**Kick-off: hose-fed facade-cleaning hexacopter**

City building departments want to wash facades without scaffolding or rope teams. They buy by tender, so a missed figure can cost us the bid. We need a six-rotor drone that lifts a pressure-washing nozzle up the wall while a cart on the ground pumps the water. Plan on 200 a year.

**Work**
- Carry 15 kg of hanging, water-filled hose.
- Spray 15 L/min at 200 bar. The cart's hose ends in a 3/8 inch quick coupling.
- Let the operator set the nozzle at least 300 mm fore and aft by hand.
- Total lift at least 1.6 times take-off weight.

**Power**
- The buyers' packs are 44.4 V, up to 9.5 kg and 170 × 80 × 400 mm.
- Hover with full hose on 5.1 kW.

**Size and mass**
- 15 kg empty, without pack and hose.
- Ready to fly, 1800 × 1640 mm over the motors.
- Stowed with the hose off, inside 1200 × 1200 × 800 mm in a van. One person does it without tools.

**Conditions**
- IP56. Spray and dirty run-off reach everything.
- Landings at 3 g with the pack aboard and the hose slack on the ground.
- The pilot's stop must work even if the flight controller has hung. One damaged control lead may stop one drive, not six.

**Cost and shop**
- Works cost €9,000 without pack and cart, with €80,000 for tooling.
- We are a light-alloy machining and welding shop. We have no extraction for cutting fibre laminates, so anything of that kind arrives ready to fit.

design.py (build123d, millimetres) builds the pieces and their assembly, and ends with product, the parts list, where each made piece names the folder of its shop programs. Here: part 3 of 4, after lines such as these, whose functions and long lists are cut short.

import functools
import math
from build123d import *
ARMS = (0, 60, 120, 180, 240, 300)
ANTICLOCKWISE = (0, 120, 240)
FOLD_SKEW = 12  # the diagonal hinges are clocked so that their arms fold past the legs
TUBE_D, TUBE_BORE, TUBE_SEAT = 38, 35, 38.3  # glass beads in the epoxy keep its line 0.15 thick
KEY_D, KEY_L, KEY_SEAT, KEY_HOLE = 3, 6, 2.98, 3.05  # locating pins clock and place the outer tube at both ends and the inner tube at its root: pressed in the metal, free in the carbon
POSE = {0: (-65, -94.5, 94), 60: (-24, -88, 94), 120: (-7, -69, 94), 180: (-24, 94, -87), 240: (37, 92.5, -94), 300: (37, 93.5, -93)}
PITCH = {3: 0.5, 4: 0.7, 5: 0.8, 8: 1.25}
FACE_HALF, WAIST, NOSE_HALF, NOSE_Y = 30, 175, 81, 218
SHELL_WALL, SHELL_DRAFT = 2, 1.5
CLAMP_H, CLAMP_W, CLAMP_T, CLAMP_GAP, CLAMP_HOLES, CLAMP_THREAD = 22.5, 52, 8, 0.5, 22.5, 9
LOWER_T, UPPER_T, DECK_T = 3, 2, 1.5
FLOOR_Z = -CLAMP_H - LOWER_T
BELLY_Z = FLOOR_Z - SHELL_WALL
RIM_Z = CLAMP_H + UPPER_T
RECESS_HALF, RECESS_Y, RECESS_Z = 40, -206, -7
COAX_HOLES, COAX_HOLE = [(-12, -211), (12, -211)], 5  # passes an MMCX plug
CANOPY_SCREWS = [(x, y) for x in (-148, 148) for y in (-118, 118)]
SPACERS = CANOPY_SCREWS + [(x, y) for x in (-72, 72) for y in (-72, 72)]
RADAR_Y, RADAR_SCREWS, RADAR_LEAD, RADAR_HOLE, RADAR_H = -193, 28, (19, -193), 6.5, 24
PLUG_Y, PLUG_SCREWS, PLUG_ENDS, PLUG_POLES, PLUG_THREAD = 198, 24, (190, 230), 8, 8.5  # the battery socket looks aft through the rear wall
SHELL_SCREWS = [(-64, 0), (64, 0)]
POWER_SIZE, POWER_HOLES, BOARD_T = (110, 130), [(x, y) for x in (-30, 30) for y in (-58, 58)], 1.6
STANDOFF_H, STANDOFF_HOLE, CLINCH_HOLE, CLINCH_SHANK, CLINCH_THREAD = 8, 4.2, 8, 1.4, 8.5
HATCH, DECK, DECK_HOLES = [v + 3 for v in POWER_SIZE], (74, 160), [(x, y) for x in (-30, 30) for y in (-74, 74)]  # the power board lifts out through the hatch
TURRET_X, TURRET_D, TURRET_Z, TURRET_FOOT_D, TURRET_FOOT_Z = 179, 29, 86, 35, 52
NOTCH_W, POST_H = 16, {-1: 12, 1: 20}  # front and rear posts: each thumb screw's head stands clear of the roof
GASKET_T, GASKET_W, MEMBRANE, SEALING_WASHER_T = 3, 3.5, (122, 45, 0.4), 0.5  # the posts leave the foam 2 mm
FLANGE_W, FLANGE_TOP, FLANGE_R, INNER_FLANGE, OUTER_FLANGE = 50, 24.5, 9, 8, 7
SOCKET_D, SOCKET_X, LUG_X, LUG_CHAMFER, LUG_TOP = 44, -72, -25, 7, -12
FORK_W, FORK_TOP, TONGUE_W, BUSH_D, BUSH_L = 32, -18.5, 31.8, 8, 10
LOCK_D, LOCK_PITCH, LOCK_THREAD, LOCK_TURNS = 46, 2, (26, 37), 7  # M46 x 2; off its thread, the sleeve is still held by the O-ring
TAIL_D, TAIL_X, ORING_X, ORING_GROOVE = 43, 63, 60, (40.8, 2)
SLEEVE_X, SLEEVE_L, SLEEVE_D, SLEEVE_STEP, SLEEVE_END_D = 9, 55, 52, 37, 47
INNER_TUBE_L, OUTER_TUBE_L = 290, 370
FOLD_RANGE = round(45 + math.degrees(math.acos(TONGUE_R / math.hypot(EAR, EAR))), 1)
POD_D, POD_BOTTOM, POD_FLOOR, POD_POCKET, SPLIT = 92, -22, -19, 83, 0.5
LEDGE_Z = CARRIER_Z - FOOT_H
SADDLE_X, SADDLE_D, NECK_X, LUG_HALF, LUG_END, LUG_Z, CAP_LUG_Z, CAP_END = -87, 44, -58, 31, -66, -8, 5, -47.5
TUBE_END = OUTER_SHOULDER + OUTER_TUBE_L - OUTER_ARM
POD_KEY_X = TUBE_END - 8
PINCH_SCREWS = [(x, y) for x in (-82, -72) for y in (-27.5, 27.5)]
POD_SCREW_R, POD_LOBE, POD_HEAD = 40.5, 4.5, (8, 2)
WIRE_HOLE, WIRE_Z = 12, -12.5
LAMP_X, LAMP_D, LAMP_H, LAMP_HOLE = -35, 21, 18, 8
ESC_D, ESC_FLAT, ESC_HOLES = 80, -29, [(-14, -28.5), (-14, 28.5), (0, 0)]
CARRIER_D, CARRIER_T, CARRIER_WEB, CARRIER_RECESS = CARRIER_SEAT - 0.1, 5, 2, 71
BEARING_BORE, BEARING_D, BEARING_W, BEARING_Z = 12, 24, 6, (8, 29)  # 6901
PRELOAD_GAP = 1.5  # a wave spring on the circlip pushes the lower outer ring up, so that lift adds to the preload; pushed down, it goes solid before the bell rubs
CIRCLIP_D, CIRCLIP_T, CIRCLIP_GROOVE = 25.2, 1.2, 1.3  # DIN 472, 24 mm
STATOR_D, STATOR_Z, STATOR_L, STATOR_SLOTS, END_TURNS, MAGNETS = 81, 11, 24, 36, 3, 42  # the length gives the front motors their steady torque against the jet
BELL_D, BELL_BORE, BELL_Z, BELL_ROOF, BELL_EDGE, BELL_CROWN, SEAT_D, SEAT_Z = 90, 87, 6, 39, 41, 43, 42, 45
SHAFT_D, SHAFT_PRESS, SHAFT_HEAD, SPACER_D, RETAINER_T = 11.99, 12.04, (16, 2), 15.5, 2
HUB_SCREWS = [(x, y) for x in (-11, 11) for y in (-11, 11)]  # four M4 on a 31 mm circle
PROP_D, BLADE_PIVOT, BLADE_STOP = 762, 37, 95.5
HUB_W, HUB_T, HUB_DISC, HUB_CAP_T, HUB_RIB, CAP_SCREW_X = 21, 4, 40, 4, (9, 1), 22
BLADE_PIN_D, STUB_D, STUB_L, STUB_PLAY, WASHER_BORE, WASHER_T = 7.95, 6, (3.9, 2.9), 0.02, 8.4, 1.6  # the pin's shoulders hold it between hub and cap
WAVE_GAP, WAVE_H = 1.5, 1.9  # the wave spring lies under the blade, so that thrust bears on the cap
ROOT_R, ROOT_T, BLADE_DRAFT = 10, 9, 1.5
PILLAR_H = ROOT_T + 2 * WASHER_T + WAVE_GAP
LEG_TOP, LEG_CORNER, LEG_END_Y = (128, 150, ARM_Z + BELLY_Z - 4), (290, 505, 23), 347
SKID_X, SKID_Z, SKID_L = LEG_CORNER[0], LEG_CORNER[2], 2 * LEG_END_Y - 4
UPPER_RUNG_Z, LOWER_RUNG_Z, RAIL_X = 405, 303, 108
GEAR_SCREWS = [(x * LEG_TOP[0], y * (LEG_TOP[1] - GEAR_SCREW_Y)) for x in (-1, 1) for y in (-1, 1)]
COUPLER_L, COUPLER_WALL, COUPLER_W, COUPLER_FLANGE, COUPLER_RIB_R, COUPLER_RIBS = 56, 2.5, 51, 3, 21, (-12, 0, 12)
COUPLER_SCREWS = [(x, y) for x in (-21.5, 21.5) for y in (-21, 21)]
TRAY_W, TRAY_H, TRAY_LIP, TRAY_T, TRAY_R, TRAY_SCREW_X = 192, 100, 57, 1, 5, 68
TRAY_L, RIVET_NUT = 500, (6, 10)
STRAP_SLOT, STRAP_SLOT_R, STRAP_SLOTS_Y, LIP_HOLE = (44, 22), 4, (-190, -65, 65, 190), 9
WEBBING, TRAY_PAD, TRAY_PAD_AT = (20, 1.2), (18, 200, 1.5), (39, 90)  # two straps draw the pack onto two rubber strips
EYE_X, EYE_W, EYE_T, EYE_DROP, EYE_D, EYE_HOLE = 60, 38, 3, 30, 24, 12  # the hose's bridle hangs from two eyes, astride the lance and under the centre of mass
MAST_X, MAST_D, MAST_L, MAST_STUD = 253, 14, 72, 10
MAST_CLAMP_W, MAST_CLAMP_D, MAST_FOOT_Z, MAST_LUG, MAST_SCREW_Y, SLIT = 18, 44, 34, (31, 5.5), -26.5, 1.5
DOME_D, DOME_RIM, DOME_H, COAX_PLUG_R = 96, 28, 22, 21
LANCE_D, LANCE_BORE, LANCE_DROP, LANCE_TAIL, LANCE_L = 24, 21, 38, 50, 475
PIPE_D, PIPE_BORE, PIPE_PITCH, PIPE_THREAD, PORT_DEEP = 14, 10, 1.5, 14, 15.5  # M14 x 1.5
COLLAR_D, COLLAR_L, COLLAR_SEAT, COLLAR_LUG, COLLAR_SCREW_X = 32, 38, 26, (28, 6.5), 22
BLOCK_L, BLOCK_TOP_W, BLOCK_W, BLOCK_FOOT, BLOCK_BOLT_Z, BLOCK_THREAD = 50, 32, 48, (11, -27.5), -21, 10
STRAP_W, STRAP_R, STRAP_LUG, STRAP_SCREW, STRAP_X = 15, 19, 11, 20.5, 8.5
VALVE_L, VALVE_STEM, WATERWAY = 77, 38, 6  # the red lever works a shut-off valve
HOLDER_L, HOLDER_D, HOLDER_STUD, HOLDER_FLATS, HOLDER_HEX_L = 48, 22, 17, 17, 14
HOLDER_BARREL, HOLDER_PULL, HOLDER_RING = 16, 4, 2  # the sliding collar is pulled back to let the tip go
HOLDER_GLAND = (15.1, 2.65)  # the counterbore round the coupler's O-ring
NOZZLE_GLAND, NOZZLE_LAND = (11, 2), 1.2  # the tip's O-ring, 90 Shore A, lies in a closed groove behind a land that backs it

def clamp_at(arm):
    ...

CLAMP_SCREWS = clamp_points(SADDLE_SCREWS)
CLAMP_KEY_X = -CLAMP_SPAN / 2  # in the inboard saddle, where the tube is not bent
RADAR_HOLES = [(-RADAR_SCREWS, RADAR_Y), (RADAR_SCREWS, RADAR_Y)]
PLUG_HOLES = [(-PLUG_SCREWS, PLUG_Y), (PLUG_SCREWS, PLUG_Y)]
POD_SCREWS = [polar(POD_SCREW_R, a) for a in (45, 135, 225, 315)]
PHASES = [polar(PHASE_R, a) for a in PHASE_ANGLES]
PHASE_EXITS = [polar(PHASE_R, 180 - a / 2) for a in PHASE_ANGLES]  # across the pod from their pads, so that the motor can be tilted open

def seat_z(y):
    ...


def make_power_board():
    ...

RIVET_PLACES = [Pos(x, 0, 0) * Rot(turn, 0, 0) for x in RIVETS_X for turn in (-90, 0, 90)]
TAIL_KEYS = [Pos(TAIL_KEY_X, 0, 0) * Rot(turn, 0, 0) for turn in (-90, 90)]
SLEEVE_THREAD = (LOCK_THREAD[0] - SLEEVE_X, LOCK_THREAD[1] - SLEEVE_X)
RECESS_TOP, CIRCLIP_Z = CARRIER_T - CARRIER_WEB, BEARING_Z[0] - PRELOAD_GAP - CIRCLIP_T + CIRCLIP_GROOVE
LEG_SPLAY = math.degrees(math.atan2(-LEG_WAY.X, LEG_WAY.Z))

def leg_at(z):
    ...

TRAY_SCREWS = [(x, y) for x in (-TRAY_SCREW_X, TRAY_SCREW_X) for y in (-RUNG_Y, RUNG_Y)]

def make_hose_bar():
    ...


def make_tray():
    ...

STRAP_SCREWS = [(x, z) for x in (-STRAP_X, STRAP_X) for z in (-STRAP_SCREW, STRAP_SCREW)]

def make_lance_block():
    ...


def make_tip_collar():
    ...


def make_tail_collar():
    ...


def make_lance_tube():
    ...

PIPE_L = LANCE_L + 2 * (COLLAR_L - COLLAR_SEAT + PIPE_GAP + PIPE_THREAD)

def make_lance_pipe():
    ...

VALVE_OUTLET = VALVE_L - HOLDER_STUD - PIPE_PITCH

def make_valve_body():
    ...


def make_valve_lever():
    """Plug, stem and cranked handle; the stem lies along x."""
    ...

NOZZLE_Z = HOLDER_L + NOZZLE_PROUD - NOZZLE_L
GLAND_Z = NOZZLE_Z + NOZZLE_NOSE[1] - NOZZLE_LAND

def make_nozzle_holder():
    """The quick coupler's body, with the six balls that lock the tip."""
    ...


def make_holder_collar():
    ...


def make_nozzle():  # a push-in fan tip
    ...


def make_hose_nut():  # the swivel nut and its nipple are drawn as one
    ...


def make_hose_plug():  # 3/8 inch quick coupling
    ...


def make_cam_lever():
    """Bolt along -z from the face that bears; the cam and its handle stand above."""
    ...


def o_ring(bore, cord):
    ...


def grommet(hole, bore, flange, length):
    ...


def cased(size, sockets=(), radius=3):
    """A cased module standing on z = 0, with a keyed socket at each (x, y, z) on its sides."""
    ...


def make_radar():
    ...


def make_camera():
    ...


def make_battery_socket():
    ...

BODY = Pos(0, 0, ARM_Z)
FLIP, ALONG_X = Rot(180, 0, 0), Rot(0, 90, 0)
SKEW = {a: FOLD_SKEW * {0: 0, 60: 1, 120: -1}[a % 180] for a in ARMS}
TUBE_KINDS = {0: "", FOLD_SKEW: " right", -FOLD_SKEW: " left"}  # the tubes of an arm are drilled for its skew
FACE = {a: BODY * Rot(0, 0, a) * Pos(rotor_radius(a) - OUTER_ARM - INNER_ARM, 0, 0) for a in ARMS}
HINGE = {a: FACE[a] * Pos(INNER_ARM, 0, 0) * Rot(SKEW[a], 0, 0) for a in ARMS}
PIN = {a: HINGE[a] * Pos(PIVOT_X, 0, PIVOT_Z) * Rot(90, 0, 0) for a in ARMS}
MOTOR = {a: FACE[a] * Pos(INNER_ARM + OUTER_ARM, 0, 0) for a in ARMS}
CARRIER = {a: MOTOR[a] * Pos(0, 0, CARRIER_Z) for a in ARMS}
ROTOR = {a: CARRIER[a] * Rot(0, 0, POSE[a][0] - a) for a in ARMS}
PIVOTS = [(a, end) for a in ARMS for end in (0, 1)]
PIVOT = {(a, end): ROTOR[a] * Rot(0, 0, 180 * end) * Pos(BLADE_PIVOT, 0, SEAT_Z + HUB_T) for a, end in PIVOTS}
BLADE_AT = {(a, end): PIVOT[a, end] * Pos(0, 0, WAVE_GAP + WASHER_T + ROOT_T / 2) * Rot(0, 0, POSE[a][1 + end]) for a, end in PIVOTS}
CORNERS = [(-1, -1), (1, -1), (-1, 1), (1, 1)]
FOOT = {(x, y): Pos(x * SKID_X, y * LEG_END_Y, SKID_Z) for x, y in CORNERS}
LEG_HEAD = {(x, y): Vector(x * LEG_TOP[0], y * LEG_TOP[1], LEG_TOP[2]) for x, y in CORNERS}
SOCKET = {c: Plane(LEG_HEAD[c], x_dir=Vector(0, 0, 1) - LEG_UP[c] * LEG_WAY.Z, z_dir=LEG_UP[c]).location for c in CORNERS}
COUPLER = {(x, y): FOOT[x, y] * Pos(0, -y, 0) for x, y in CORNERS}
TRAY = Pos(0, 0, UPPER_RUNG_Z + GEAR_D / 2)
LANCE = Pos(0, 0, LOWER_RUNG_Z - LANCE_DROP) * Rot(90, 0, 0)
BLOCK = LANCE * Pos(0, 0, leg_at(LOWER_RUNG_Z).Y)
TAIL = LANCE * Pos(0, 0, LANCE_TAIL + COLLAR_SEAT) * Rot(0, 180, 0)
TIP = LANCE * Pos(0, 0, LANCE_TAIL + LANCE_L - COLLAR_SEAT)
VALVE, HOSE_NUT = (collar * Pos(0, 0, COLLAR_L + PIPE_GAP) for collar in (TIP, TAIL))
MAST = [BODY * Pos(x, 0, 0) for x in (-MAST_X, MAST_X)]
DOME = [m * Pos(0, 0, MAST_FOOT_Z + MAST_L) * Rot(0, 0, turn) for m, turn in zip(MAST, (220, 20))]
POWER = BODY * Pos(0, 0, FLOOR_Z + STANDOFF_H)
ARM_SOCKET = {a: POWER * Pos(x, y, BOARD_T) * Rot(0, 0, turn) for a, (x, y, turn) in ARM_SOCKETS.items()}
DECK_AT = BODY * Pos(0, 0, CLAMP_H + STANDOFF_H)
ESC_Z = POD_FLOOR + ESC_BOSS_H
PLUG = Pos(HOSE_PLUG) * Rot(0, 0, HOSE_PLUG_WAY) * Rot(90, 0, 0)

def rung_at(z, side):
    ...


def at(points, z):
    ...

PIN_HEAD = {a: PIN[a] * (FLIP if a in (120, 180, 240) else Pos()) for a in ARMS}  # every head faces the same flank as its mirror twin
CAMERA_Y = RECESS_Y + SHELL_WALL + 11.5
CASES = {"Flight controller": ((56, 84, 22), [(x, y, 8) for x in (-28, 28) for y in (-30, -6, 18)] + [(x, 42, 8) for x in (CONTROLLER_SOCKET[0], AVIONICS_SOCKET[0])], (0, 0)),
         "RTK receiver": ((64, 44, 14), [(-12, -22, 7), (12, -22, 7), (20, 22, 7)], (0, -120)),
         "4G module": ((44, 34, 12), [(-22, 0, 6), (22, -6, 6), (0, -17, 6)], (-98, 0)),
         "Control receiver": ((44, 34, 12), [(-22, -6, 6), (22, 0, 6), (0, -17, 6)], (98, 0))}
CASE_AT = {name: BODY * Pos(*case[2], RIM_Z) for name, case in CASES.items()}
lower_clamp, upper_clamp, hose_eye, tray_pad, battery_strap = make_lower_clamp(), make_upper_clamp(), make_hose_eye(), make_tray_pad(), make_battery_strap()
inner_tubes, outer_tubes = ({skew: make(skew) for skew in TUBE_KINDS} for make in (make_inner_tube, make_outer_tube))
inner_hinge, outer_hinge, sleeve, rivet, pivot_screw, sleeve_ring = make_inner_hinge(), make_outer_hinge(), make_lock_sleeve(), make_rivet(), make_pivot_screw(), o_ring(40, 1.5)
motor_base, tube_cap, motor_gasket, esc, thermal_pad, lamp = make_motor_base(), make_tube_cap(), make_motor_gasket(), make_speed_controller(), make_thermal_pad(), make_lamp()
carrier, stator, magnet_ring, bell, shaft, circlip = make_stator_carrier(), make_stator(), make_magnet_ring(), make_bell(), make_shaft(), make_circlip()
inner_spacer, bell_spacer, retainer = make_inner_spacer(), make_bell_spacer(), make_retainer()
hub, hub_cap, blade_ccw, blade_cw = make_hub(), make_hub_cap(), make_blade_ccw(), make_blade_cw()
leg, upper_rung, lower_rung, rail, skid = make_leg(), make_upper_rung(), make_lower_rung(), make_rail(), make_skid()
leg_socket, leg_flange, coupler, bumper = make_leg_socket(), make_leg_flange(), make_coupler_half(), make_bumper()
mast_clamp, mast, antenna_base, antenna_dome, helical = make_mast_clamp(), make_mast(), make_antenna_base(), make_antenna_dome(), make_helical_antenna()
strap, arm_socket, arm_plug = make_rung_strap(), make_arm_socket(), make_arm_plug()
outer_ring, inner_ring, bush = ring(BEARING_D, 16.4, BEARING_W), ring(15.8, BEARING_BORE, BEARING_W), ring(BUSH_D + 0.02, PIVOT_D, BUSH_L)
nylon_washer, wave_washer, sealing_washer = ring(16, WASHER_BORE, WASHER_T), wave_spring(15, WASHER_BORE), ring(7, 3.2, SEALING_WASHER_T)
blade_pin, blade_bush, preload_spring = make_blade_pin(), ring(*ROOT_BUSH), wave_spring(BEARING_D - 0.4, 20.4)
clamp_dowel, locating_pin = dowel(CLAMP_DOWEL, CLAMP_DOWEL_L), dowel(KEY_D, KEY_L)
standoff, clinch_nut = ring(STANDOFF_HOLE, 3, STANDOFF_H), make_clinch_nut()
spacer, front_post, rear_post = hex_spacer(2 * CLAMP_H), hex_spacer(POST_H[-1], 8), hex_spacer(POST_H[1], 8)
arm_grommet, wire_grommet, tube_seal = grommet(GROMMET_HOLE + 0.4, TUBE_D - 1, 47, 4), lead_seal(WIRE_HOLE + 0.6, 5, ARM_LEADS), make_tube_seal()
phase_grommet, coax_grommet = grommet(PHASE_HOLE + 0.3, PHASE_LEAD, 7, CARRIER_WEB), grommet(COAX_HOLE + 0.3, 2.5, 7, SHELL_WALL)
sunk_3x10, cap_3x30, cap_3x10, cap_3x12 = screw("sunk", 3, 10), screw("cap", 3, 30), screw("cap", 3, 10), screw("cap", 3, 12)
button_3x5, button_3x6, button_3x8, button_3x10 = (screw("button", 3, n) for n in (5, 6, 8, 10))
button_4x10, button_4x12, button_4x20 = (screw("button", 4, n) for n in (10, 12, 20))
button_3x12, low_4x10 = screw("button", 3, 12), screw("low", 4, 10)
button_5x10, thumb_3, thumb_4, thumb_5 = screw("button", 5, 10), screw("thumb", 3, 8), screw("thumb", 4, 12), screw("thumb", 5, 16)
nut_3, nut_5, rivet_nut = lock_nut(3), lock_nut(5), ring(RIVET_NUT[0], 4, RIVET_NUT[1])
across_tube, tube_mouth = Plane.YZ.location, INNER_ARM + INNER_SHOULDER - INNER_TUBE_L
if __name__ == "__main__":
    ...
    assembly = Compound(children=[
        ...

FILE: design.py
        *[BODY * p * FLIP * sunk_3x10 for p in at(CLAMP_SCREWS + SPACERS, FLOOR_Z)],  # Plate screw
        *[BODY * p * cap_3x30 for p in at(CLAMP_SCREWS, RIM_Z)],  # Clamp screw
        *[BODY * p * spacer for p in at(SPACERS, -CLAMP_H)],  # Spacer
        *[BODY * p * button_3x8 for p in at(SPACERS[len(CANOPY_SCREWS):], RIM_Z)],  # Spacer screw
        *[BODY * p * front_post for p in at(CANOPY_SCREWS[::2], RIM_Z)],  # Canopy post
        *[BODY * p * rear_post for p in at(CANOPY_SCREWS[1::2], RIM_Z)],  # Rear post
        *[BODY * Pos(x, y, seat_z(y)) * sealing_washer for x, y in CANOPY_SCREWS],  # Sealing washer
        *[BODY * Pos(x, y, seat_z(y) + SEALING_WASHER_T) * thumb_3 for x, y in CANOPY_SCREWS],  # Canopy screw
        *[BODY * p * FLIP * button_3x5 for p in at(SHELL_SCREWS, BELLY_Z)],  # Shell screw
        *[BODY * p * clinch_nut for p in at(GEAR_SCREWS, -CLAMP_H)],  # Clinch nut
        *[BODY * p * standoff for p in at(POWER_HOLES, FLOOR_Z) + at(DECK_HOLES, CLAMP_H)],  # Standoff
        *[FACE[a] * Pos(-0.6, 0, 0) * ALONG_X * arm_grommet for a in ARMS],  # Arm grommet
        *[BODY * p * coax_grommet for p in at(COAX_HOLES, RECESS_Z + SHELL_WALL)],  # Coax grommet
        POWER * make_power_board(),  # Power board-1
        *[ARM_SOCKET[a] * arm_socket for a in ARMS],  # Arm socket
        *[ARM_SOCKET[a] * arm_plug for a in ARMS],  # Arm plug
        *[p * button_3x6 for p in [POWER * q for q in at(POWER_HOLES, BOARD_T)] + [DECK_AT * q for q in at(DECK_HOLES, DECK_T)]],  # Board screw
        DECK_AT * Pos(0, 0, DECK_T) * cased(*CASES["Flight controller"][:2]),  # Flight controller-1
        CASE_AT["RTK receiver"] * cased(*CASES["RTK receiver"][:2]),  # RTK receiver-1
        CASE_AT["4G module"] * cased(*CASES["4G module"][:2]),  # 4G module-1
        CASE_AT["Control receiver"] * cased(*CASES["Control receiver"][:2]),  # Control receiver-1
        *[BODY * Pos(x, 0, RIM_Z) * helical for x in (-TURRET_X, TURRET_X)],  # Helical antenna
        BODY * Pos(0, CAMERA_Y, FLOOR_Z) * make_camera(),  # Camera-1
        BODY * Pos(0, RADAR_Y, BELLY_Z) * make_radar(),  # Radar-1
        *[BODY * p * button_3x10 for p in at(RADAR_HOLES, -CLAMP_H)],  # Radar screw
        BODY * Pos(*RADAR_LEAD, -CLAMP_H) * grommet(RADAR_HOLE + 0.3, 4.5, 9.5, LOWER_T),  # Radar grommet-1
        BODY * make_battery_socket(),  # Battery socket-1
        BODY * Rot(0, 0, 90) * Pos(NOSE_Y - 0.6, 0, 0) * ALONG_X * arm_grommet,  # Socket grommet-1
        *[BODY * p * FLIP * button_3x12 for p in at(PLUG_HOLES, BELLY_Z)],  # Socket screw

        *[HINGE[a] * inner_tubes[0] for a in ARMS if SKEW[a] == 0],  # Inner tube
        *[HINGE[a] * inner_tubes[FOLD_SKEW] for a in ARMS if SKEW[a] > 0],  # Inner tube right
        *[HINGE[a] * inner_tubes[-FOLD_SKEW] for a in ARMS if SKEW[a] < 0],  # Inner tube left
        *[BODY * clamp_at(a) * Pos(CLAMP_KEY_X, 0, CLAMP_H - KEY_L) * locating_pin for a in ARMS],  # Root pin
        *[FACE[a] * Pos(tube_mouth + 1, 0, 0) * across_tube * tube_seal for a in ARMS],  # Tube seal
        *[HINGE[a] * inner_hinge for a in ARMS],  # Inner hinge
        *[HINGE[a] * p * Pos(0, 0, SOCKET_D / 2) * rivet for a in ARMS for p in RIVET_PLACES],  # Rivet
        *[HINGE[a] * outer_hinge for a in ARMS],  # Outer hinge
        *[PIN[a] * side * Pos(0, 0, TONGUE_W / 2 - BUSH_L) * bush for a in ARMS for side in (Pos(), FLIP)],  # Bush
        *[PIN_HEAD[a] * Pos(0, 0, FLANGE_W / 2) * pivot_screw for a in ARMS],  # Pivot screw
        *[PIN_HEAD[a] * FLIP * Pos(0, 0, FLANGE_W / 2 + 0.1) * nut_5 for a in ARMS],  # Pivot nut
        *[HINGE[a] * ALONG_X * Pos(0, 0, SLEEVE_X) * sleeve for a in ARMS],  # Lock sleeve
        *[HINGE[a] * ALONG_X * Pos(0, 0, ORING_X) * sleeve_ring for a in ARMS],  # O-ring
        *[HINGE[a] * outer_tubes[0] for a in ARMS if SKEW[a] == 0],  # Outer tube
        *[HINGE[a] * outer_tubes[FOLD_SKEW] for a in ARMS if SKEW[a] > 0],  # Outer tube right
        *[HINGE[a] * outer_tubes[-FOLD_SKEW] for a in ARMS if SKEW[a] < 0],  # Outer tube left
        *[HINGE[a] * p * Pos(0, 0, TAIL_D / 2 - 0.1 - KEY_L) * locating_pin for a in ARMS for p in TAIL_KEYS],  # Hinge pin
        *[MOTOR[a] * Pos(POD_KEY_X, 0, POD_BOTTOM) * locating_pin for a in ARMS],  # Pod pin

        *[MOTOR[a] * motor_base for a in ARMS],  # Motor base
        *[MOTOR[a] * tube_cap for a in ARMS],  # Tube cap
        *[MOTOR[a] * p * cap_3x12 for a in ARMS for p in at(PINCH_SCREWS, CAP_LUG_Z)],  # Pinch screw
        *[MOTOR[a] * Pos(TUBE_END + 0.5, 0, WIRE_Z) * across_tube * wire_grommet for a in ARMS],  # Wire grommet
        *[MOTOR[a] * Pos(LAMP_X, 0, POD_BOTTOM) * lamp for a in ARMS],  # Lamp
        *[MOTOR[a] * Pos(0, 0, POD_FLOOR) * thermal_pad for a in ARMS],  # Thermal pad
        *[MOTOR[a] * Pos(0, 0, ESC_Z) * esc for a in ARMS],  # Speed controller
        *[MOTOR[a] * p * button_3x5 for a in ARMS for p in at(ESC_HOLES, ESC_Z + BOARD_T)],  # Controller screw
        *[MOTOR[a] * Pos(0, 0, LEDGE_Z) * motor_gasket for a in ARMS],  # Motor gasket
        *[CARRIER[a] * carrier for a in ARMS],  # Stator carrier
        *[CARRIER[a] * p * phase_grommet for a in ARMS for p in at(PHASE_EXITS, CARRIER_T)],  # Phase grommet
        *[MOTOR[a] * p * FLIP * button_4x20 for a in ARMS for p in at(POD_SCREWS, POD_BOTTOM + POD_HEAD[1])],  # Motor screw
        *[CARRIER[a] * Pos(0, 0, STATOR_Z) * stator for a in ARMS],  # Stator
        *[CARRIER[a] * Pos(0, 0, z) * outer_ring for a in ARMS for z in BEARING_Z],  # Bearing outer ring
        *[CARRIER[a] * Pos(0, 0, z) * inner_ring for a in ARMS for z in BEARING_Z],  # Bearing inner ring
        *[CARRIER[a] * Pos(0, 0, BEARING_Z[0] - (PRELOAD_GAP + WAVE_H) / 2) * Rot(0, 0, 90) * preload_spring for a in ARMS],  # Preload spring
        *[CARRIER[a] * Pos(0, 0, BEARING_Z[0] + BEARING_W) * inner_spacer for a in ARMS],  # Inner spacer
        *[CARRIER[a] * Pos(0, 0, CIRCLIP_Z - CIRCLIP_GROOVE) * circlip for a in ARMS],  # Circlip
        *[ROTOR[a] * bell for a in ARMS],  # Bell
        *[ROTOR[a] * Pos(0, 0, STATOR_Z - 1) * magnet_ring for a in ARMS],  # Magnet ring
        *[ROTOR[a] * shaft for a in ARMS],  # Shaft
        *[ROTOR[a] * Pos(0, 0, BEARING_Z[1] + BEARING_W) * bell_spacer for a in ARMS],  # Bell spacer
        *[ROTOR[a] * Pos(0, 0, BEARING_Z[0] - RETAINER_T) * retainer for a in ARMS],  # Retainer
        *[ROTOR[a] * Pos(0, 0, BEARING_Z[0] - RETAINER_T) * FLIP * button_5x10 for a in ARMS],  # Retainer screw

        *[ROTOR[a] * Pos(0, 0, SEAT_Z) * hub for a in ARMS],  # Hub
        *[ROTOR[a] * p * button_4x10 for a in ARMS for p in at(HUB_SCREWS, SEAT_Z + HUB_T)],  # Hub screw
        *[PIVOT[p] * blade_pin for p in PIVOTS],  # Blade pin
        *[BLADE_AT[p] * Pos(0, 0, -ROOT_T / 2) * blade_bush for p in PIVOTS],  # Blade bush
        *[PIVOT[p] * Pos(0, 0, WAVE_GAP + z) * nylon_washer for p in PIVOTS for z in (0, WASHER_T + ROOT_T)],  # Blade washer
        *[PIVOT[p] * Pos(0, 0, (WAVE_GAP - WAVE_H) / 2) * wave_washer for p in PIVOTS],  # Wave washer
        *[BLADE_AT[p] * blade_ccw for p in PIVOTS if p[0] in ANTICLOCKWISE],  # Blade CCW
        *[BLADE_AT[p] * blade_cw for p in PIVOTS if p[0] not in ANTICLOCKWISE],  # Blade CW
        *[ROTOR[a] * Pos(0, 0, SEAT_Z + HUB_T + PILLAR_H) * hub_cap for a in ARMS],  # Hub cap
        *[ROTOR[a] * Pos(x, 0, SEAT_Z + HUB_T + PILLAR_H + HUB_CAP_T + HUB_RIB[1]) * button_4x12 for a in ARMS for x in (-CAP_SCREW_X, CAP_SCREW_X)],  # Hub cap screw

        *[FOOT[x, y] * Rot(0, -x * LEG_SPLAY, 0) * Rot(0, 0, 90 * y) * leg for x, y in CORNERS],  # Leg
        *[rung_at(UPPER_RUNG_Z, side) * upper_rung for side in (-1, 1)],  # Upper rung
        *[rung_at(LOWER_RUNG_Z, side) * lower_rung for side in (-1, 1)],  # Lower rung
        *[Pos(x, 0, UPPER_RUNG_Z) * Rot(0, 90, 0) * Rot(0, 0, 90) * rail for x in (-RAIL_X, RAIL_X)],  # Rail
        Pos(0, 0, UPPER_RUNG_Z) * Rot(90, 0, 0) * make_hose_bar(),  # Hose bar-1
        *[Pos(x - EYE_T / 2, 0, UPPER_RUNG_Z) * across_tube * hose_eye for x in (-EYE_X, EYE_X)],  # Hose eye
        *[SOCKET[c] * leg_socket for c in CORNERS],  # Leg socket
        *[Pos(LEG_HEAD[x, y]) * Rot(0, 0, 90 - 90 * y) * leg_flange for x, y in CORNERS],  # Leg flange

        *[p * FLIP * thumb_5 for p in at(GEAR_SCREWS, LEG_TOP[2])],  # Gear screw
        *[Pos(x, SKID_L / 2, SKID_Z) * Rot(90, 0, 0) * skid for x in (-SKID_X, SKID_X)],  # Skid
        *[FOOT[x, y] * Rot(-90 * y, 0, 0) * Pos(0, 0, COUPLER_L / 2 - 0.5) * bumper for x, y in CORNERS],  # Bumper
        *[COUPLER[c] * side * coupler for c in CORNERS for side in (Pos(), FLIP)],  # Coupler half
        *[COUPLER[c] * p * cap_3x12 for c in CORNERS for p in at(COUPLER_SCREWS, SPLIT + COUPLER_FLANGE)],  # Coupler screw
        *[COUPLER[c] * p * FLIP * Rot(0, 0, 30) * nut_3 for c in CORNERS for p in at(COUPLER_SCREWS, -SPLIT - COUPLER_FLANGE)],  # Coupler nut
        TRAY * make_tray(),  # Tray-1
        *[TRAY * p * low_4x10 for p in at(TRAY_SCREWS, TRAY_T)],  # Tray screw
        *[TRAY * Pos(side * TRAY_PAD_AT[0], TRAY_PAD_AT[1], TRAY_T) * tray_pad for side in (-1, 1)],  # Tray pad
        *[TRAY * Pos(0, y, 0) * battery_strap for y in STRAP_SLOTS_Y[1:3]],  # Battery strap
        *[TRAY * p * rivet_nut for p in at(TRAY_SCREWS, -RIVET_NUT[1] - 0.1)],  # Rivet nut

        *[m * mast_clamp for m in MAST],  # Mast clamp
        *[m * Pos(0, MAST_SCREW_Y, MAST_LUG[1]) * cap_3x10 for m in MAST],  # Mast screw
        *[m * Pos(0, 0, MAST_FOOT_Z) * mast for m in MAST],  # Mast
        *[d * antenna_base for d in DOME],  # Antenna base
        *[d * Pos(0, 0, DOME_RIM) * antenna_dome for d in DOME],  # Antenna dome

        BLOCK * make_lance_block(),  # Lance block-1
        *[BLOCK * Pos(x, LANCE_DROP, 0) * ALONG_X * strap for x in (-STRAP_X, STRAP_X)],  # Rung strap
        *[BLOCK * Pos(x, LANCE_DROP + STRAP_LUG, z) * Rot(-90, 0, 0) * button_4x20 for x, z in STRAP_SCREWS],  # Strap screw
        BLOCK * Pos(BLOCK_FOOT[0], BLOCK_BOLT_Z, 0) * ALONG_X * make_cam_lever(),  # Cam lever-1
        BLOCK * Pos(-BLOCK_FOOT[0], BLOCK_BOLT_Z, 0) * Rot(0, -90, 0) * nut_5,  # Cam nut-1
        LANCE * Pos(0, 0, LANCE_TAIL) * make_lance_tube(),  # Lance tube-1
        VALVE * Pos(0, 0, PIPE_THREAD - PIPE_L) * make_lance_pipe(),  # Lance pipe-1
        TAIL * make_tail_collar(),  # Tail collar-1
        TIP * make_tip_collar(),  # Tip collar-1
        TAIL * Pos(COLLAR_SCREW_X, -COLLAR_LUG[1], COLLAR_L / 2) * Rot(90, 0, 0) * thumb_4,  # Collar screw-1
        TIP * Pos(LANCE_D / 2 + 12, 0, COLLAR_L / 2) * ALONG_X * thumb_4,  # Collar screw-2
        VALVE * make_valve_body(),  # Valve body-1
        VALVE * Pos(0, 0, VALVE_STEM) * make_valve_lever(),  # Valve lever-1
        VALVE * Pos(0, 0, VALVE_L) * make_nozzle_holder(),  # Nozzle holder-1
        VALVE * Pos(0, 0, VALVE_L) * make_holder_collar(),  # Holder collar-1
        VALVE * Pos(0, 0, VALVE_L - HOLDER_GLAND[1] / 2) * o_ring(11.5, 2),  # Holder seal-1
        VALVE * Pos(0, 0, VALVE_L + NOZZLE_Z) * make_nozzle(),  # Nozzle-1
        VALVE * Pos(0, 0, VALVE_L + GLAND_Z - NOZZLE_GLAND[1] / 2) * o_ring(8.5, 1.5),  # Nozzle seal-1
        HOSE_NUT * make_hose_nut(),  # Hose nut-1
        PLUG * make_hose_plug(),  # Hose plug-1
    ])

    # ======== The product
    def point(place, x=0, y=0, z=0):
        return [round(v, 3) for v in (place * Pos(x, y, z)).position]

    def way(place, x=0, y=0, z=0):
        return [round(v, 5) for v in ((place * Pos(x, y, z)).position - place.position).normalized()]

    def copies(name, count, k=0):
        """The k-th set of `count` copies of a piece."""
        return [f"{name}-{count * k + i + 1}" for i in range(count)]

    def made(folder, material, finish, *threads):
        return {"folder": folder, "material": material, "finish": finish, **({"threads": list(threads)} if threads else {})}

    def bought(name, finish, material, grams, *threads):
        return {"bought": name, "finish": finish, "material": material, "grams": grams, **({"threads": list(threads)} if threads else {})}

    def thread(male, d, pitch, start, end):
        """Along z, or between two points."""
        ends = [[0, 0, p] if isinstance(p, (int, float)) else list(p) for p in (start, end)]
        return {"male": male, "d": d, "pitch": pitch, "from": ends[0], "to": ends[1]}

    AL, AL7, SHEET_AL, STAINLESS = "aluminium 6061-T6", "aluminium 7075-T6", "aluminium 5052-H32", "stainless steel 303"
    BLACK, COATED, CARBON, PLASTIC = "#35363a anodised aluminium", "#35363a paint", "#4a4b4e plastic", "#2c2d30 plastic"
    # Screws without a lock nut or a locking patch are set with medium thread locker, which also seals the holes that are tapped through.
    STANDARD = {"Plate screw": "ISO10642 M3x10", "Clamp screw": "ISO4762 M3x30", "Spacer screw": "ISO7380 M3x8", "Shell screw": "ISO7380 M3x5", "Board screw": "ISO7380 M3x6",
                "Radar screw": "ISO7380 M3x10", "Socket screw": "ISO7380 M3x12", "Pinch screw": "ISO4762 M3x12", "Controller screw": "ISO7380 M3x5", "Motor screw": "ISO7380 M4x20",
                "Retainer screw": "ISO7380 M5x10", "Hub screw": "ISO7380 M4x10", "Hub cap screw": "ISO7380 M4x12", "Coupler screw": "ISO4762 M3x12", "Coupler nut": "ISO10511 M3",
                "Mast screw": "ISO4762 M3x10", "Strap screw": "ISO7380 M4x20", "Cam nut": "ISO7040 M5", "Pivot nut": "ISO7040 M5",
                "Standoff": "STANDOFF M3x8", "Clamp dowel": "ISO2338 4x16", **dict.fromkeys(("Root pin", "Hinge pin", "Pod pin"), "ISO2338 3x6"),
                "Rivet": "RIVET 4x5",  # closed blind rivets, drawn as solid ones
                "Bearing outer ring": "BEARING 6901", "Bearing inner ring": "BEARING 6901"}  # with two contact seals, which shut the pod under the bell
    MOTOR_NAME = "frameless outrunner motor 8124, 36 slots, 42 poles, 100 rpm/V, 44.4 V 60 A peak"
    COUPLER_NAME = "pressure-washer quick coupler 1/4 inch with a sprung collar and six balls, M14x1.5 male, 280 bar"
    VALVE_NAME, ANTENNA_NAME = "high-pressure plug valve M14x1.5, 350 bar, with quarter-turn stops, a 60 degree cone inlet and an O-ring port", "multi-band GNSS antenna 96 mm, M8 mount, TNC socket, 5 V"
    pieces = {
        "Lower shell": made("lower_shell", "ASA", PLASTIC),
        "Canopy": made("canopy", "ASA", "#4fc9c2 plastic"),
        "Canopy gasket": made("canopy_gasket", "foam", "black foam"),
        "Lower plate": made("lower_plate", AL, BLACK),
        "Upper plate": made("upper_plate", AL, BLACK),
        "Deck": made("deck", AL, BLACK),
        "Lower clamp": made("lower_clamp", AL, BLACK),
        "Upper clamp": made("upper_clamp", AL, BLACK),
        "Power board": made("power_board", "FR4", "green"),
        "Inner hinge": made("inner_hinge", AL7, BLACK),
        "Outer hinge": made("outer_hinge", AL, BLACK, thread(True, LOCK_D, LOCK_PITCH, (LOCK_THREAD[0], 0, 0), (LOCK_THREAD[1], 0, 0))),  # 6061 bears its pressed bushes in the wet without stress corrosion
        "Lock sleeve": made("lock_sleeve", AL7, BLACK, thread(False, LOCK_D, LOCK_PITCH, *SLEEVE_THREAD)),
        "Motor base": made("motor_base", AL, BLACK),
        "Tube cap": made("tube_cap", AL7, BLACK),
        "Tube seal": made("tube_seal", "rubber EPDM", "black rubber"),
        "Motor gasket": made("motor_gasket", "rubber EPDM", "black rubber"),
        "Speed controller": made("speed_controller", "FR4", "green"),
        "Thermal pad": made("thermal_pad", "silicone", "#9aa0a8 rubber"),
        "Stator carrier": made("stator_carrier", AL, BLACK),
        "Bell": made("bell", AL, "#4a4b50 anodised aluminium"),
        "Shaft": made("shaft", STAINLESS, "stainless steel"),
        "Inner spacer": made("inner_spacer", STAINLESS, "stainless steel"),
        "Bell spacer": made("bell_spacer", STAINLESS, "stainless steel"),
        "Retainer": made("retainer", "stainless steel 304", "stainless steel"),
        "Hub": made("hub", AL7, BLACK),
        "Hub cap": made("hub_cap", AL7, BLACK),
        "Blade pin": made("blade_pin", STAINLESS, "stainless steel"),
        "Blade CCW": made("blade_ccw", "PA6-GF30", "#55565a plastic"),
        "Blade CW": made("blade_cw", "PA6-GF30", "#55565a plastic"),
        "Leg": made("leg", AL, COATED),
        "Upper rung": made("upper_rung", AL, COATED),
        "Lower rung": made("lower_rung", AL, COATED),
        "Rail": made("rail", AL, COATED),
        "Hose bar": made("hose_bar", AL, COATED),
        "Hose eye": made("hose_eye", AL, COATED),
        "Leg socket": made("leg_socket", AL, COATED),
        "Leg flange": made("leg_flange", AL, COATED),
        "Skid": made("skid", AL, COATED),
        "Coupler half": made("coupler_half", "PA6-GF30", PLASTIC),
        "Tray": made("tray", SHEET_AL, "#d39a62 anodised aluminium"),
        "Tray pad": made("tray_pad", "rubber EPDM", "black rubber"),
        "Mast clamp": made("mast_clamp", AL, BLACK, thread(False, 8, PITCH[8], MAST_FOOT_Z, TUBE_D / 2)),
        "Mast": made("mast", AL, "#55565a anodised aluminium", thread(True, 8, PITCH[8], -MAST_STUD, -2), thread(True, 8, PITCH[8], MAST_L + 2, MAST_L + MAST_STUD)),
        "Lance block": made("lance_block", AL, "#a9abae anodised aluminium"),
        "Rung strap": made("rung_strap", AL, "aluminium"),
        "Tail collar": made("tail_collar", AL, "#c0281e anodised aluminium"),
        "Tip collar": made("tip_collar", AL, BLACK),
        **{name: {"bought": size, "finish": "stainless steel"} for name, size in STANDARD.items()},
        "Blade washer": {"bought": "NYLON M8", "finish": "black plastic"},
        "Sealing washer": {"bought": "NYLON M3", "finish": "black plastic"},
        **{name: {"bought": f"ORING {size}", "material": "rubber EPDM"} for name, size in (("O-ring", "40x1.5"), ("Holder seal", "11.5x2"), ("Nozzle seal", "8.5x1.5"))},
        **{f"{name} tube{hand}": bought(f"roll-wrapped carbon tube 38 x 35 x {length}, jig-drilled for {skew} degrees", CARBON, "carbon fibre", grams)
           for name, length, grams in (("Inner", INNER_TUBE_L, 77), ("Outer", OUTER_TUBE_L, 98)) for skew, hand in TUBE_KINDS.items()},
        "Lance tube": bought(f"roll-wrapped carbon tube 24 x 21 x {LANCE_L}, ground to h9", CARBON, "carbon fibre", 80),
        "Spacer": bought("hexagon spacer M3 x 45, female both ends", "#c0281e anodised aluminium", AL, 3, thread(False, 3, PITCH[3], 0, 9), thread(False, 3, PITCH[3], 2 * CLAMP_H, 2 * CLAMP_H - 9)),
        **{name: bought(f"hexagon spacer M3 x {h}, male and female", "stainless steel", STAINLESS, grams, thread(True, 3, PITCH[3], 0, -8), thread(False, 3, PITCH[3], h, h - 9))
           for name, h, grams in (("Canopy post", POST_H[-1], 2), ("Rear post", POST_H[1], 3.5))},
        "Tray screw": bought("ultra-low head socket screw M4x10", "stainless steel", "stainless steel 304", 1.1, thread(True, 4, PITCH[4], 0, -10)),
        "Battery strap": {**bought("non-slip hook-and-loop battery strap 20 x 700 with buckle", "black fabric", "fabric", 16), "flexible": True},
        "Canopy screw": bought("knurled thumb screw DIN 464 M3x8 with locking patch", "blackened steel", STAINLESS, 4, thread(True, 3, PITCH[3], 0, -8)),
        "Collar screw": bought("knurled thumb screw DIN 464 M4x12 with locking patch", "blackened steel", STAINLESS, 8, thread(True, 4, PITCH[4], 0, -12)),
        "Gear screw": bought("knurled thumb screw DIN 464 M5x16 with locking patch", "blackened steel", STAINLESS, 16, thread(True, 5, PITCH[5], 0, -16)),
        "Pivot screw": bought("shoulder screw ISO 7379 6 x 50, M5", "stainless steel", "stainless steel 420", 15, thread(True, 5, PITCH[5], -FLANGE_W - 0.1, -FLANGE_W - 9.6)),
        "Bush": bought("plain bearing bush 6 x 8 x 10", "bronze", "sintered bronze", 1.5),
        "Blade bush": bought("knurled mould-in bush 8 x 10 x 9", "bronze", "phosphor bronze", 2.2),  # drawn without its knurl
        "Preload spring": {**bought("three-turn bearing preload wave spring with shim ends 20.4 x 23.6 x 0.25, 3 free, 45 N at 1.5, 1.25 solid", "stainless steel", "stainless spring steel 301", 0.3), "flexible": True},
        "Circlip": {**bought("circlip DIN 472 24 x 1.2", "stainless steel", "stainless spring steel 301", 1.3), "flexible": True},
        "Vent membrane": bought("waterproof polyester-backed vent membrane 122 x 45 with adhesive rim, IP67", "black plastic", "PET", 2),
        "Wave washer": {**bought("multi-turn wave spring 8.4 x 15 x 0.25, 3 free, 70 N at 1.5", "stainless steel", "stainless spring steel 301", 0.2), "flexible": True},
        "Clinch nut": bought("closed-end self-clinching nut M5 for an 8 hole", "stainless steel", STAINLESS, 3.5, thread(False, 5, PITCH[5], -CLINCH_SHANK, CLINCH_THREAD)),
        "Rivet nut": bought("flush rivet nut M4, knurled, for a 6 hole", "stainless steel", "stainless steel 304", 1.2, thread(False, 4, PITCH[4], RIVET_NUT[1], 0)),  # drawn without its set bulge
        "Arm socket": bought("XT60PW-F board socket, 60 A", "#e3b51c plastic", "PA6-GF30 V0", 4),
        "Arm plug": bought("XT60-M keyed plug, 60 A", "#e3b51c plastic", "PA6-GF30 V0", 3.5),
        **dict.fromkeys(("Arm grommet", "Socket grommet"), bought("tube grommet 38 for a 42 hole", "black rubber", "rubber EPDM", 3)),
        "Wire grommet": bought("slit three-hole cable seal 2 x 4.5 and 1 x 3, for a 12 hole", "black rubber", "rubber EPDM", 0.5),
        "Phase grommet": bought("cable grommet 3.5 for a 5 hole", "black rubber", "silicone", 0.1),
        "Coax grommet": bought("slit cable grommet 2.5 for a 5 hole", "black rubber", "rubber EPDM", 0.1),  # drawn shut
        "Radar grommet": bought("cable grommet 4.5 for a 6.5 hole", "black rubber", "rubber EPDM", 0.2),
        "Bumper": bought("rubber skid ring 30 x 46 x 16", "black rubber", "rubber EPDM", 17),
        "Stator": bought(MOTOR_NAME, "copper", "electrical steel M270-35A", 400),
        "Magnet ring": bought(MOTOR_NAME, "steel", "steel DC01", 118),
        "Lamp": bought("LED position lamp 21 mm, 12 V 1 W, IP67", "#f0efe8 plastic", "PC", 6),
        "Flight controller": bought("industrial flight controller with damped IMUs and CAN, 12 V 5 W", "#35363a plastic", AL, 110),
        "RTK receiver": bought("dual-antenna RTK receiver with MMCX sockets, 5 V 1.5 W", "#8b8e94 plastic", AL, 50),
        "4G module": bought("4G identification and video module, 5 V 3 W", "#8b8e94 plastic", AL, 28),
        "Control receiver": bought("control and telemetry receiver with a switched output, 5 V 2 W", "#35363a plastic", "ABS", 20),
        "Helical antenna": bought("helical radio antenna 16 x 54, adhesive foot", "black plastic", "ABS", 10),
        "Camera": bought("waterproof 720p camera 20 mm, 5 V 1 W", "black plastic", "ABS", 14),
        "Radar": bought("77 GHz obstacle radar, CAN, 12 V 2.5 W, IP67, with its own face seal", PLASTIC, "PBT-GF30", 60, *[thread(False, 3, PITCH[3], (x, 0, 0), (x, 0, -7)) for x in (-RADAR_SCREWS, RADAR_SCREWS)]),
        "Battery socket": bought("keyed anti-spark battery connector 38 with latch, sealed, 60 V 200 A, 400 A peak", "black plastic", "PA6-GF30 V0", 65,
                                 *[thread(False, 3, PITCH[3], (x, y, -CLAMP_H), (x, y, PLUG_THREAD - CLAMP_H)) for x, y in PLUG_HOLES]),
        "Antenna base": bought(ANTENNA_NAME, "black plastic", "ASA", 85, thread(False, 8, PITCH[8], 0, 11)),
        "Antenna dome": bought(ANTENNA_NAME, "#e6e6ea plastic", "ASA", 25),
        "Cam lever": bought("quick-release cam lever M5 x 30", "aluminium", AL, 18, thread(True, 5, PITCH[5], -12, -30)),  # bolt and cam are drawn as one, shut
        "Lance pipe": bought(f"stainless lance pipe 14 x 2 x {PIPE_L}, M14x1.5 with a 60 degree cone at both ends, 250 bar", "stainless steel", "stainless steel 304", 315,
                             thread(True, PIPE_D, PIPE_PITCH, 0, PIPE_THREAD), thread(True, PIPE_D, PIPE_PITCH, PIPE_L - PIPE_THREAD, PIPE_L)),
        "Valve body": bought(VALVE_NAME, BLACK, AL7, 130, thread(False, PIPE_D, PIPE_PITCH, 0, PORT_DEEP), thread(False, PIPE_D, PIPE_PITCH, VALVE_OUTLET, VALVE_L - HOLDER_GLAND[1])),
        "Valve lever": bought(VALVE_NAME, "#c0281e paint", "stainless steel 304", 30),
        "Nozzle holder": bought(COUPLER_NAME, "brass", "brass CW617N", 55, thread(True, PIPE_D, PIPE_PITCH, -HOLDER_STUD, -HOLDER_GLAND[1])),
        "Holder collar": bought(COUPLER_NAME, "brass", "brass CW617N", 22),
        "Nozzle": bought("push-in flat fan spray tip 1/4 inch, 25 degrees, size 045, hardened, 280 bar", "stainless steel", "stainless steel 420", 16),
        "Hose nut": bought("crimped hose end with swivel nut M14x1.5 and 60 degree cone, 350 bar", "brass", "brass CW617N", 55, thread(False, PIPE_D, PIPE_PITCH, 0, PORT_DEEP)),
        "Hose plug": bought("crimped hose end with 3/8 inch quick plug, 350 bar", "brass", "brass CW617N", 90),
    }

    def blades_of(a):
        hand = [b for b in ARMS if (b in ANTICLOCKWISE) == (a in ANTICLOCKWISE)]
        return copies("Blade CCW" if a in ANTICLOCKWISE else "Blade CW", 2, hand.index(a))

    def tube_of(name, a):
        return f"{name} tube{TUBE_KINDS[SKEW[a]]}-{a // 180 + 1}"

    def put(names, direction=None, travel=30):
        names = [names] if isinstance(names, str) else names
        return {"put": names, **({"from": list(direction), "travel": travel} if direction else {})}

    def group(name, steps, direction=None, travel=30):
        return [{"group": name, "steps": steps}, put("@" + name, direction, travel)]

    ABOVE, BELOW, FRONT, REAR = (0, 0, 1), (0, 0, -1), (0, -1, 0), (0, 1, 0)
    bodies, joints, stops, joins, drives, arm_order, propeller_order, stowed = {"frame": []}, [], [], [], [], [], [], {}
    for k, a in enumerate(ARMS):
        one = lambda name: f"{name}-{k + 1}"
        inner_tube, outer_tube = tube_of("Inner", a), tube_of("Outer", a)
        some = lambda name, count: copies(name, count, k)
        arm, rotor = f"arm {k + 1}", f"rotor {k + 1}"
        out, inward, flank = way(HINGE[a], x=1), way(HINGE[a], x=-1), way(PIN_HEAD[a], z=1)
        outer_rings, inner_rings = some("Bearing outer ring", 2), some("Bearing inner ring", 2)
        bodies[arm] = [outer_tube, *map(one, ("Outer hinge", "O-ring", "Pod pin", "Motor base", "Tube cap", "Wire grommet", "Lamp", "Thermal pad", "Speed controller", "Motor gasket", "Stator carrier",
                                  "Stator", "Preload spring", "Circlip")), *some("Bush", 2), *some("Hinge pin", 2), *some("Pinch screw", 4), *some("Controller screw", len(ESC_HOLES)), *some("Motor screw", 4),
                       *some("Phase grommet", len(PHASES)), *outer_rings]
        bodies[f"sleeve {k + 1}"] = [one("Lock sleeve")]
        bodies[rotor] = [*map(one, ("Bell", "Magnet ring", "Shaft", "Inner spacer", "Bell spacer", "Retainer", "Retainer screw", "Hub", "Hub cap")), *inner_rings,
                         *some("Hub screw", 4), *some("Blade pin", 2), *some("Blade washer", 4)[1::2], *some("Wave washer", 2), *some("Hub cap screw", 2)]
        # to fold an arm, its sleeve is run back and its blades are turned to lie along the tube
        stowed[a] = round((a + 180 - POSE[a][0] - math.copysign(90, POSE[a][1]) + 180) % 360 - 180)
        joints += [
            {"name": f"fold {k + 1}", "type": "hinge", "on": "frame", "moves": arm, "at": point(PIN[a]), "axis": way(HINGE[a], y=1), "range": [0, FOLD_RANGE],
             "after": {f"lock {k + 1}": 360 * LOCK_TURNS, rotor: stowed[a]}, "holds_by": [one("Lock sleeve"), one("Inner hinge")]},
            {"name": f"lock {k + 1}", "type": "screw", "on": arm, "moves": f"sleeve {k + 1}", "at": point(HINGE[a]), "axis": out, "pitch": LOCK_PITCH, "range": [0, 360 * LOCK_TURNS],
             "comes_out": True, "holds_by": [one("O-ring"), one("Lock sleeve")]},
            {"name": rotor, "type": "hinge", "on": arm, "moves": rotor, "at": point(CARRIER[a], z=STATOR_Z), "axis": [0, 0, 1]}]
        stops += [{"joint": f"fold {k + 1}", "at": angle, "between": [one("Outer hinge"), one("Inner hinge")]} for angle in (0, FOLD_RANGE)]
        # 100 rpm/V is 0.095 N m/A: 35 A steady, 60 A peak, 4440 rpm at 44.4 V. The propeller lifts 65 N at 2700 rpm and 2.6 N m, 120 N at 3700 rpm and 4.8 N m
        drives.append({"joint": rotor, "by": [one("Stator"), one("Magnet ring")], "rated": 3.3, "peak": 5.7, "speed": 4440 * 6})
        for end, blade in enumerate(blades_of(a)):
            name, span = f"blade {k + 1}{'ab'[end]}", [round(side * BLADE_STOP - POSE[a][1 + end], 1) for side in (-1, 1)]
            washer = some("Blade washer", 4)[2 * end]  # clings to the blade and rubs on the wave washer
            bodies[name] = [blade, some("Blade bush", 2)[end], washer]
            joins.append([blade, some("Blade bush", 2)[end], "overmould"])
            joints.append({"name": name, "type": "hinge", "on": rotor, "moves": name, "at": point(BLADE_AT[a, end]), "axis": [0, 0, 1], "range": span,
                           "holds_by": [some("Wave washer", 2)[end], washer]})
            stops += [{"joint": name, "at": angle, "between": [blade, one("Hub")]} for angle in span]
        joins += [[outer_tube, one("Outer hinge"), "glue"], [inner_tube, one("Inner hinge"), "glue"], *[[outer_tube, one(c), "clamp"] for c in ("Motor base", "Tube cap")],
                  [one("Stator"), one("Stator carrier"), "glue"], [one("Magnet ring"), one("Bell"), "glue"], [one("Shaft"), one("Bell"), "press"], [one("Lamp"), one("Motor base"), "glue"],
                  [one("Wire grommet"), one("Motor base"), "press"], [one("Arm grommet"), inner_tube, "press"],
                  [one("Tube seal"), inner_tube, "press"], *[[g, one("Stator carrier"), "press"] for g in some("Phase grommet", len(PHASES))], [one("Arm socket"), "Power board-1", "solder"],
                  [one("Arm plug"), one("Arm socket"), "press"],  # plugged by hand and held by its sprung contacts
                  *[[b, one("Outer hinge"), "press"] for b in some("Bush", 2)], [outer_rings[1], one("Stator carrier"), "press"],
                  [one("Root pin"), one("Upper clamp"), "press"], [one("Pod pin"), one("Motor base"), "press"], *[[p, one("Outer hinge"), "press"] for p in some("Hinge pin", 2)]]

        motor = [put(one("Stator carrier")), put([outer_rings[1], inner_rings[1]], BELOW, 40), put(one("Inner spacer"), BELOW, 40),
                 put([outer_rings[0], inner_rings[0]], BELOW), put(one("Preload spring"), BELOW), put(one("Circlip"), BELOW), put(some("Phase grommet", len(PHASES)), ABOVE), put(one("Stator"), ABOVE), put(one("Bell spacer"), ABOVE),
                 *group(f"bell {k + 1}", [put(one("Bell")), put(one("Magnet ring"), BELOW, 40), put(one("Shaft"), ABOVE, 40)], ABOVE, 40), put(one("Retainer"), BELOW),
                 put(one("Retainer screw"), BELOW)]  # set with thread locker, since half of the rotors turn against its thread
        pod = [put(one("Motor base")), put(one("Pod pin"), BELOW, 10), put(one("Wire grommet"), inward, 45), put(one("Lamp"), BELOW), put(one("Thermal pad"), ABOVE), put(one("Speed controller"), ABOVE),
               put(some("Controller screw", len(ESC_HOLES)), ABOVE), put(one("Motor gasket"), ABOVE), *group(f"motor {k + 1}", motor, ABOVE), put(some("Motor screw", 4), BELOW)]
        bush_way = [way(PIN[a], z=1), way(PIN[a], z=-1)]
        outer = [put(one("Outer hinge")), *[put(b, w, 15) for b, w in zip(some("Bush", 2), bush_way)], put(one("O-ring"), out, 10), put(outer_tube, out, 70),
                 *[put(n, way(HINGE[a] * p, z=1), 10) for n, p in zip(some("Hinge pin", 2), TAIL_KEYS)]]  # pressed in before the epoxy sets
        whole = [put(one("Inner hinge")), put(inner_tube, inward, 70), *[put(r, way(HINGE[a] * p, z=1), 12) for r, p in zip(some("Rivet", 6), RIVET_PLACES)],
                 *group(f"outer arm {k + 1}", outer, out, 40), put(one("Pivot screw"), flank, 65), put(one("Pivot nut"), [-v for v in flank], 15), put(one("Lock sleeve"), out, 380),
                 *group(f"pod {k + 1}", pod, BELOW, 40), put(one("Tube cap"), ABOVE), put(some("Pinch screw", 4), ABOVE), put(one("Tube seal"), inward, 10)]
        if a % 180 == 0:
            whole += [put(f"Mast clamp-{2 - a // 180}", inward, 150), put(f"Mast screw-{2 - a // 180}", ABOVE)]
        # each pod comes tested, with its leads and plugs on; they are drawn through the tubes as the pod goes on, and the slit seal closes round them. The plug is put in by itself
        arm_order += [put(one("Arm grommet"), out, 10), *group(f"whole arm {k + 1}", whole, out, 100), {"put": [one("Arm plug")], "path": [[10 * v for v in way(ARM_SOCKET[a], x=1)], [0, 0, 70]]}]
        washers = some("Blade washer", 4)
        blades = [step for n, (b, bush) in enumerate(zip(blades_of(a), some("Blade bush", 2))) for step in group(f"bushed blade {k + 1}{'ab'[n]}", [put(bush), put(b, ABOVE)], ABOVE)]
        propeller = [put(one("Hub")), put(some("Blade pin", 2), ABOVE), put(some("Wave washer", 2), ABOVE), put(washers[::2], ABOVE),
                     *blades, put(washers[1::2], ABOVE), put(one("Hub cap"), ABOVE), put(some("Hub cap screw", 2), ABOVE)]
        propeller_order += [*group(f"propeller {k + 1}", propeller, ABOVE), put(some("Hub screw", 4), ABOVE, 40)]  # each propeller is built and balanced on the bench

    # the lance slides in its block until a collar meets it
    block_y = leg_at(LOWER_RUNG_Z).Y
    reach = [round(block_y + BLOCK_L / 2 - (LANCE_TAIL + LANCE_L - COLLAR_SEAT), 2), round(block_y - BLOCK_L / 2 - LANCE_TAIL - COLLAR_SEAT, 2)]
    bodies["lance"] = ["Lance tube-1", "Lance pipe-1", "Tail collar-1", "Tip collar-1", *copies("Collar screw", 2), "Valve body-1", "Nozzle holder-1", "Holder seal-1", "Nozzle-1", "Nozzle seal-1", "Hose nut-1"]
    bodies["valve"], bodies["tip release"] = ["Valve lever-1"], ["Holder collar-1"]
    joints += [{"name": "lance", "type": "slide", "on": "frame", "moves": "lance", "at": point(BLOCK), "axis": FRONT, "range": reach, "holds_by": ["Lance block-1", "Lance tube-1"]},
               {"name": "valve", "type": "hinge", "on": "lance", "moves": "valve", "at": point(VALVE, z=VALVE_STEM), "axis": [1, 0, 0], "range": [0, 90], "holds_by": ["Valve body-1", "Valve lever-1"]},
               {"name": "tip release", "type": "slide", "on": "lance", "moves": "tip release", "at": point(VALVE, z=VALVE_L + NOZZLE_Z), "axis": REAR, "range": [0, HOLDER_PULL],
                "holds_by": ["Nozzle holder-1", "Holder collar-1"]}]
    stops += [{"joint": "tip release", "at": s, "between": ["Holder collar-1", "Nozzle holder-1"]} for s in (0, HOLDER_PULL)]
    stops += [{"joint": "lance", "at": s, "between": [c, "Lance block-1"]} for s, c in zip(reach, ("Tip collar-1", "Tail collar-1"))]

    # the gear is TIG welded in a jig, then powder coated
    for i, (x, y) in enumerate(CORNERS):
        leg_name, side = f"Leg-{i + 1}", (y + 3) // 2
        joins += [[leg_name, f"{name}-{n}", "weld"] for name, n in (("Upper rung", side), ("Lower rung", side), ("Leg socket", i + 1))]
        joins += [[f"Leg socket-{i + 1}", f"Leg flange-{i + 1}", "weld"], [f"Rail-{(x + 3) // 2}", f"Upper rung-{side}", "weld"], [f"Bumper-{i + 1}", leg_name, "press"],
                  [f"Rivet nut-{i + 1}", f"Upper rung-{i % 2 + 1}", "crimp"]]
    joins += [[n, "Hose bar-1", "weld"] for n in ("Rail-1", "Rail-2", *copies("Hose eye", 2))]
    joins += [*[[n, "Tray-1", "glue"] for n in copies("Tray pad", 2)], *[[n, "Tray-1", "tie"] for n in copies("Battery strap", 2)], ["Socket grommet-1", "Battery socket-1", "press"]]
    joins += [*[[n, "Lower shell-1", "press"] for n in copies("Coax grommet", 2)], *[[n, "Lower plate-1", "press"] for n in ["Radar grommet-1", *copies("Clinch nut", 4), *copies("Standoff", 4)]],
              *[[n, "Upper plate-1", "press"] for n in copies("Standoff", 4, 1)],
              ["Canopy gasket-1", "Lower shell-1", "glue"], ["Vent membrane-1", "Canopy-1", "glue"], ["Camera-1", "Lower shell-1", "glue"],  # a bead of sealant round the lens
              ["Flight controller-1", "Deck-1", "glue"], *[[n, "Upper plate-1", "glue"] for n in ["RTK receiver-1", "4G module-1", "Control receiver-1", *copies("Helical antenna", 2)]],  # peelable adhesive pads
              ["Mast clamp-1", tube_of("Inner", 180), "clamp"], ["Mast clamp-2", tube_of("Inner", 0), "clamp"], *[[n, "Lower rung-1", "clamp"] for n in ["Lance block-1", *copies("Rung strap", 2)]],
              ["Tail collar-1", "Lance tube-1", "clamp"], ["Lance pipe-1", "Tip collar-1", "glue"], ["Nozzle-1", "Nozzle holder-1", "snap"]]

    def ladder(side):
        left, right = 2 * side - 1, 2 * side
        steps = [put(f"Leg-{left}"), put([f"Upper rung-{side}", f"Lower rung-{side}"], (1, 0, 0)), put(f"Leg-{right}", (1, 0, 0))]
        for n in (left, right):
            steps += [put(f"Leg socket-{n}", way(SOCKET[CORNERS[n - 1]], z=1), 50), put(f"Leg flange-{n}", ABOVE)]
        return steps

    halves, bumpers = copies("Coupler half", 8), copies("Bumper", 4)
    lower_frame = [put("Lower plate-1"), put(copies("Clinch nut", 4), ABOVE), put(copies("Standoff", 4), BELOW), put("Radar grommet-1", ABOVE), put(copies("Lower clamp", 6), ABOVE),
                   put(copies("Spacer", len(SPACERS)), ABOVE), put(copies("Plate screw", len(CLAMP_SCREWS + SPACERS)), BELOW), put(copies("Clamp dowel", 12), ABOVE)]
    belly = [put("Lower shell-1"), put(copies("Coax grommet", 2), ABOVE), put("Camera-1", REAR, 15), *group("lower frame", lower_frame, ABOVE, 80), put(copies("Shell screw", 2), BELOW), put("Radar-1", BELOW), put(copies("Radar screw", 2), ABOVE),
             put("Socket grommet-1", REAR, 10), {"put": ["Battery socket-1"], "path": [[0, -22, 0], [0, 0, 60]]}, put(copies("Socket screw", 2), BELOW), *group("power", [put("Power board-1"), put(copies("Arm socket", 6), ABOVE)], ABOVE, 60), put(copies("Board screw", 4), ABOVE)]
    order = [
        *group("gear", [*ladder(1), *group("rails", [put("Hose bar-1"), put(copies("Hose eye", 2), BELOW), put("Rail-1", (-1, 0, 0)), put("Rail-2", (1, 0, 0))], REAR), *group("rear ladder", ladder(2), REAR)]),
        put(bumpers[:2], REAR, 50), put(bumpers[2:], FRONT, 50), put(copies("Skid", 2), ABOVE, 40), put(halves[::2], ABOVE), put(halves[1::2], BELOW),
        put(copies("Coupler screw", 16), ABOVE), put(copies("Coupler nut", 16), BELOW, 10),
        put(copies("Rivet nut", 4), ABOVE), *group("padded tray", [put("Tray-1"), {"put": copies("Tray pad", 2), "path": [[0, 0, 25], [0, 280, 0]]}], ABOVE, 130), put(copies("Tray screw", 4), ABOVE, 150),
        {"put": copies("Battery strap", 2), "in_place": "threaded"},
        *group("belly", belly, ABOVE, 40), *[{"put": copies("Gear screw", 2, k), "path": [[0, 0, -18], [x, 0, 0]]} for k, x in enumerate((-120, 120))],
        *arm_order,
        put(copies("Upper clamp", 6), ABOVE), put(copies("Root pin", 6), ABOVE, 10), *group("upper frame", [put("Upper plate-1"), put(copies("Standoff", 4, 1), BELOW)], ABOVE),
        put(copies("Clamp screw", len(CLAMP_SCREWS)), ABOVE, 35), put(copies("Spacer screw", 4) + copies("Canopy post", 2) + copies("Rear post", 2), ABOVE),
        put("Deck-1", ABOVE), put(copies("Board screw", 4, 1), ABOVE), put([*[f"{name}-1" for name in CASES], *copies("Helical antenna", 2)], ABOVE),
        put("Canopy gasket-1", ABOVE, 70), *group("lid", [put("Canopy-1"), put("Vent membrane-1", (0, 0.6, -0.8), 60)], ABOVE, 80),
        put(copies("Sealing washer", 4), ABOVE), put(copies("Canopy screw", 4), ABOVE),
        put(copies("Mast", 2), ABOVE), *[put([f"Antenna base-{n}", f"Antenna dome-{n}"], ABOVE) for n in (1, 2)],
        put("Lance block-1", BELOW), put(copies("Rung strap", 2), ABOVE), put(copies("Strap screw", 4), ABOVE), put("Cam lever-1", (1, 0, 0), 35), put("Cam nut-1", (-1, 0, 0), 15),
        put("Lance tube-1", FRONT, 350), put("Tail collar-1", REAR, 40), put("Tip collar-1", FRONT, 40), put("Lance pipe-1", FRONT, 560), put("Collar screw-1", BELOW), put("Collar screw-2", (1, 0, 0)),
        put(["Valve body-1", "Valve lever-1"], FRONT), put("Hose nut-1", REAR),
        put("Hose plug-1", ABOVE),  # it comes crimped on the hose, as the nut does
        *group("holder", [put(["Nozzle holder-1", "Holder collar-1"]), put("Holder seal-1", REAR), put("Nozzle seal-1", FRONT)], FRONT), put("Nozzle-1", FRONT),
        *propeller_order]

    def lead(d, finish, start, *between, end):
        """A cable between two (body, place, point, direction) ends; the points between may leave their direction out."""
        spots = [(body, Vector(point(place, *p)), way(place, *rest[0]) if rest else None) for body, place, p, *rest in (start, *between, end)]
        slope = lambda k: way(Pos(), *((spots[k + 1][1] - spots[k][1]).normalized() + (spots[k][1] - spots[k - 1][1]).normalized()))
        return {"d": d, "finish": finish, "through": [[body, list(p), direction or slope(k)] for k, (body, p, direction) in enumerate(spots)]}

    def inside(p, *direction):
        return ("frame", BODY, p, *direction)

    def loom(across, *spots):
        """Supply, return and data leads side by side through the body."""
        beside = lambda k: [inside(Vector(p) + Vector(across) * 1.5 * k, *direction) for p, *direction in spots]
        return [lead(1.3, colour, *beside(k)[:-1], end=beside(k)[-1]) for k, colour in ((-1, RED_LEAD), (0, GREY_LEAD), (1, BLACK_LEAD))]

    RED_LEAD, BLACK_LEAD, GREY_LEAD, OUT, IN = "#c0281e rubber", "black rubber", "#b9bcc0 plastic", (1, 0, 0), (-1, 0, 0)
    board, deck, shelf = FLOOR_Z + STANDOFF_H + BOARD_T, CLAMP_H + STANDOFF_H + DECK_T + 8, RIM_Z + 6
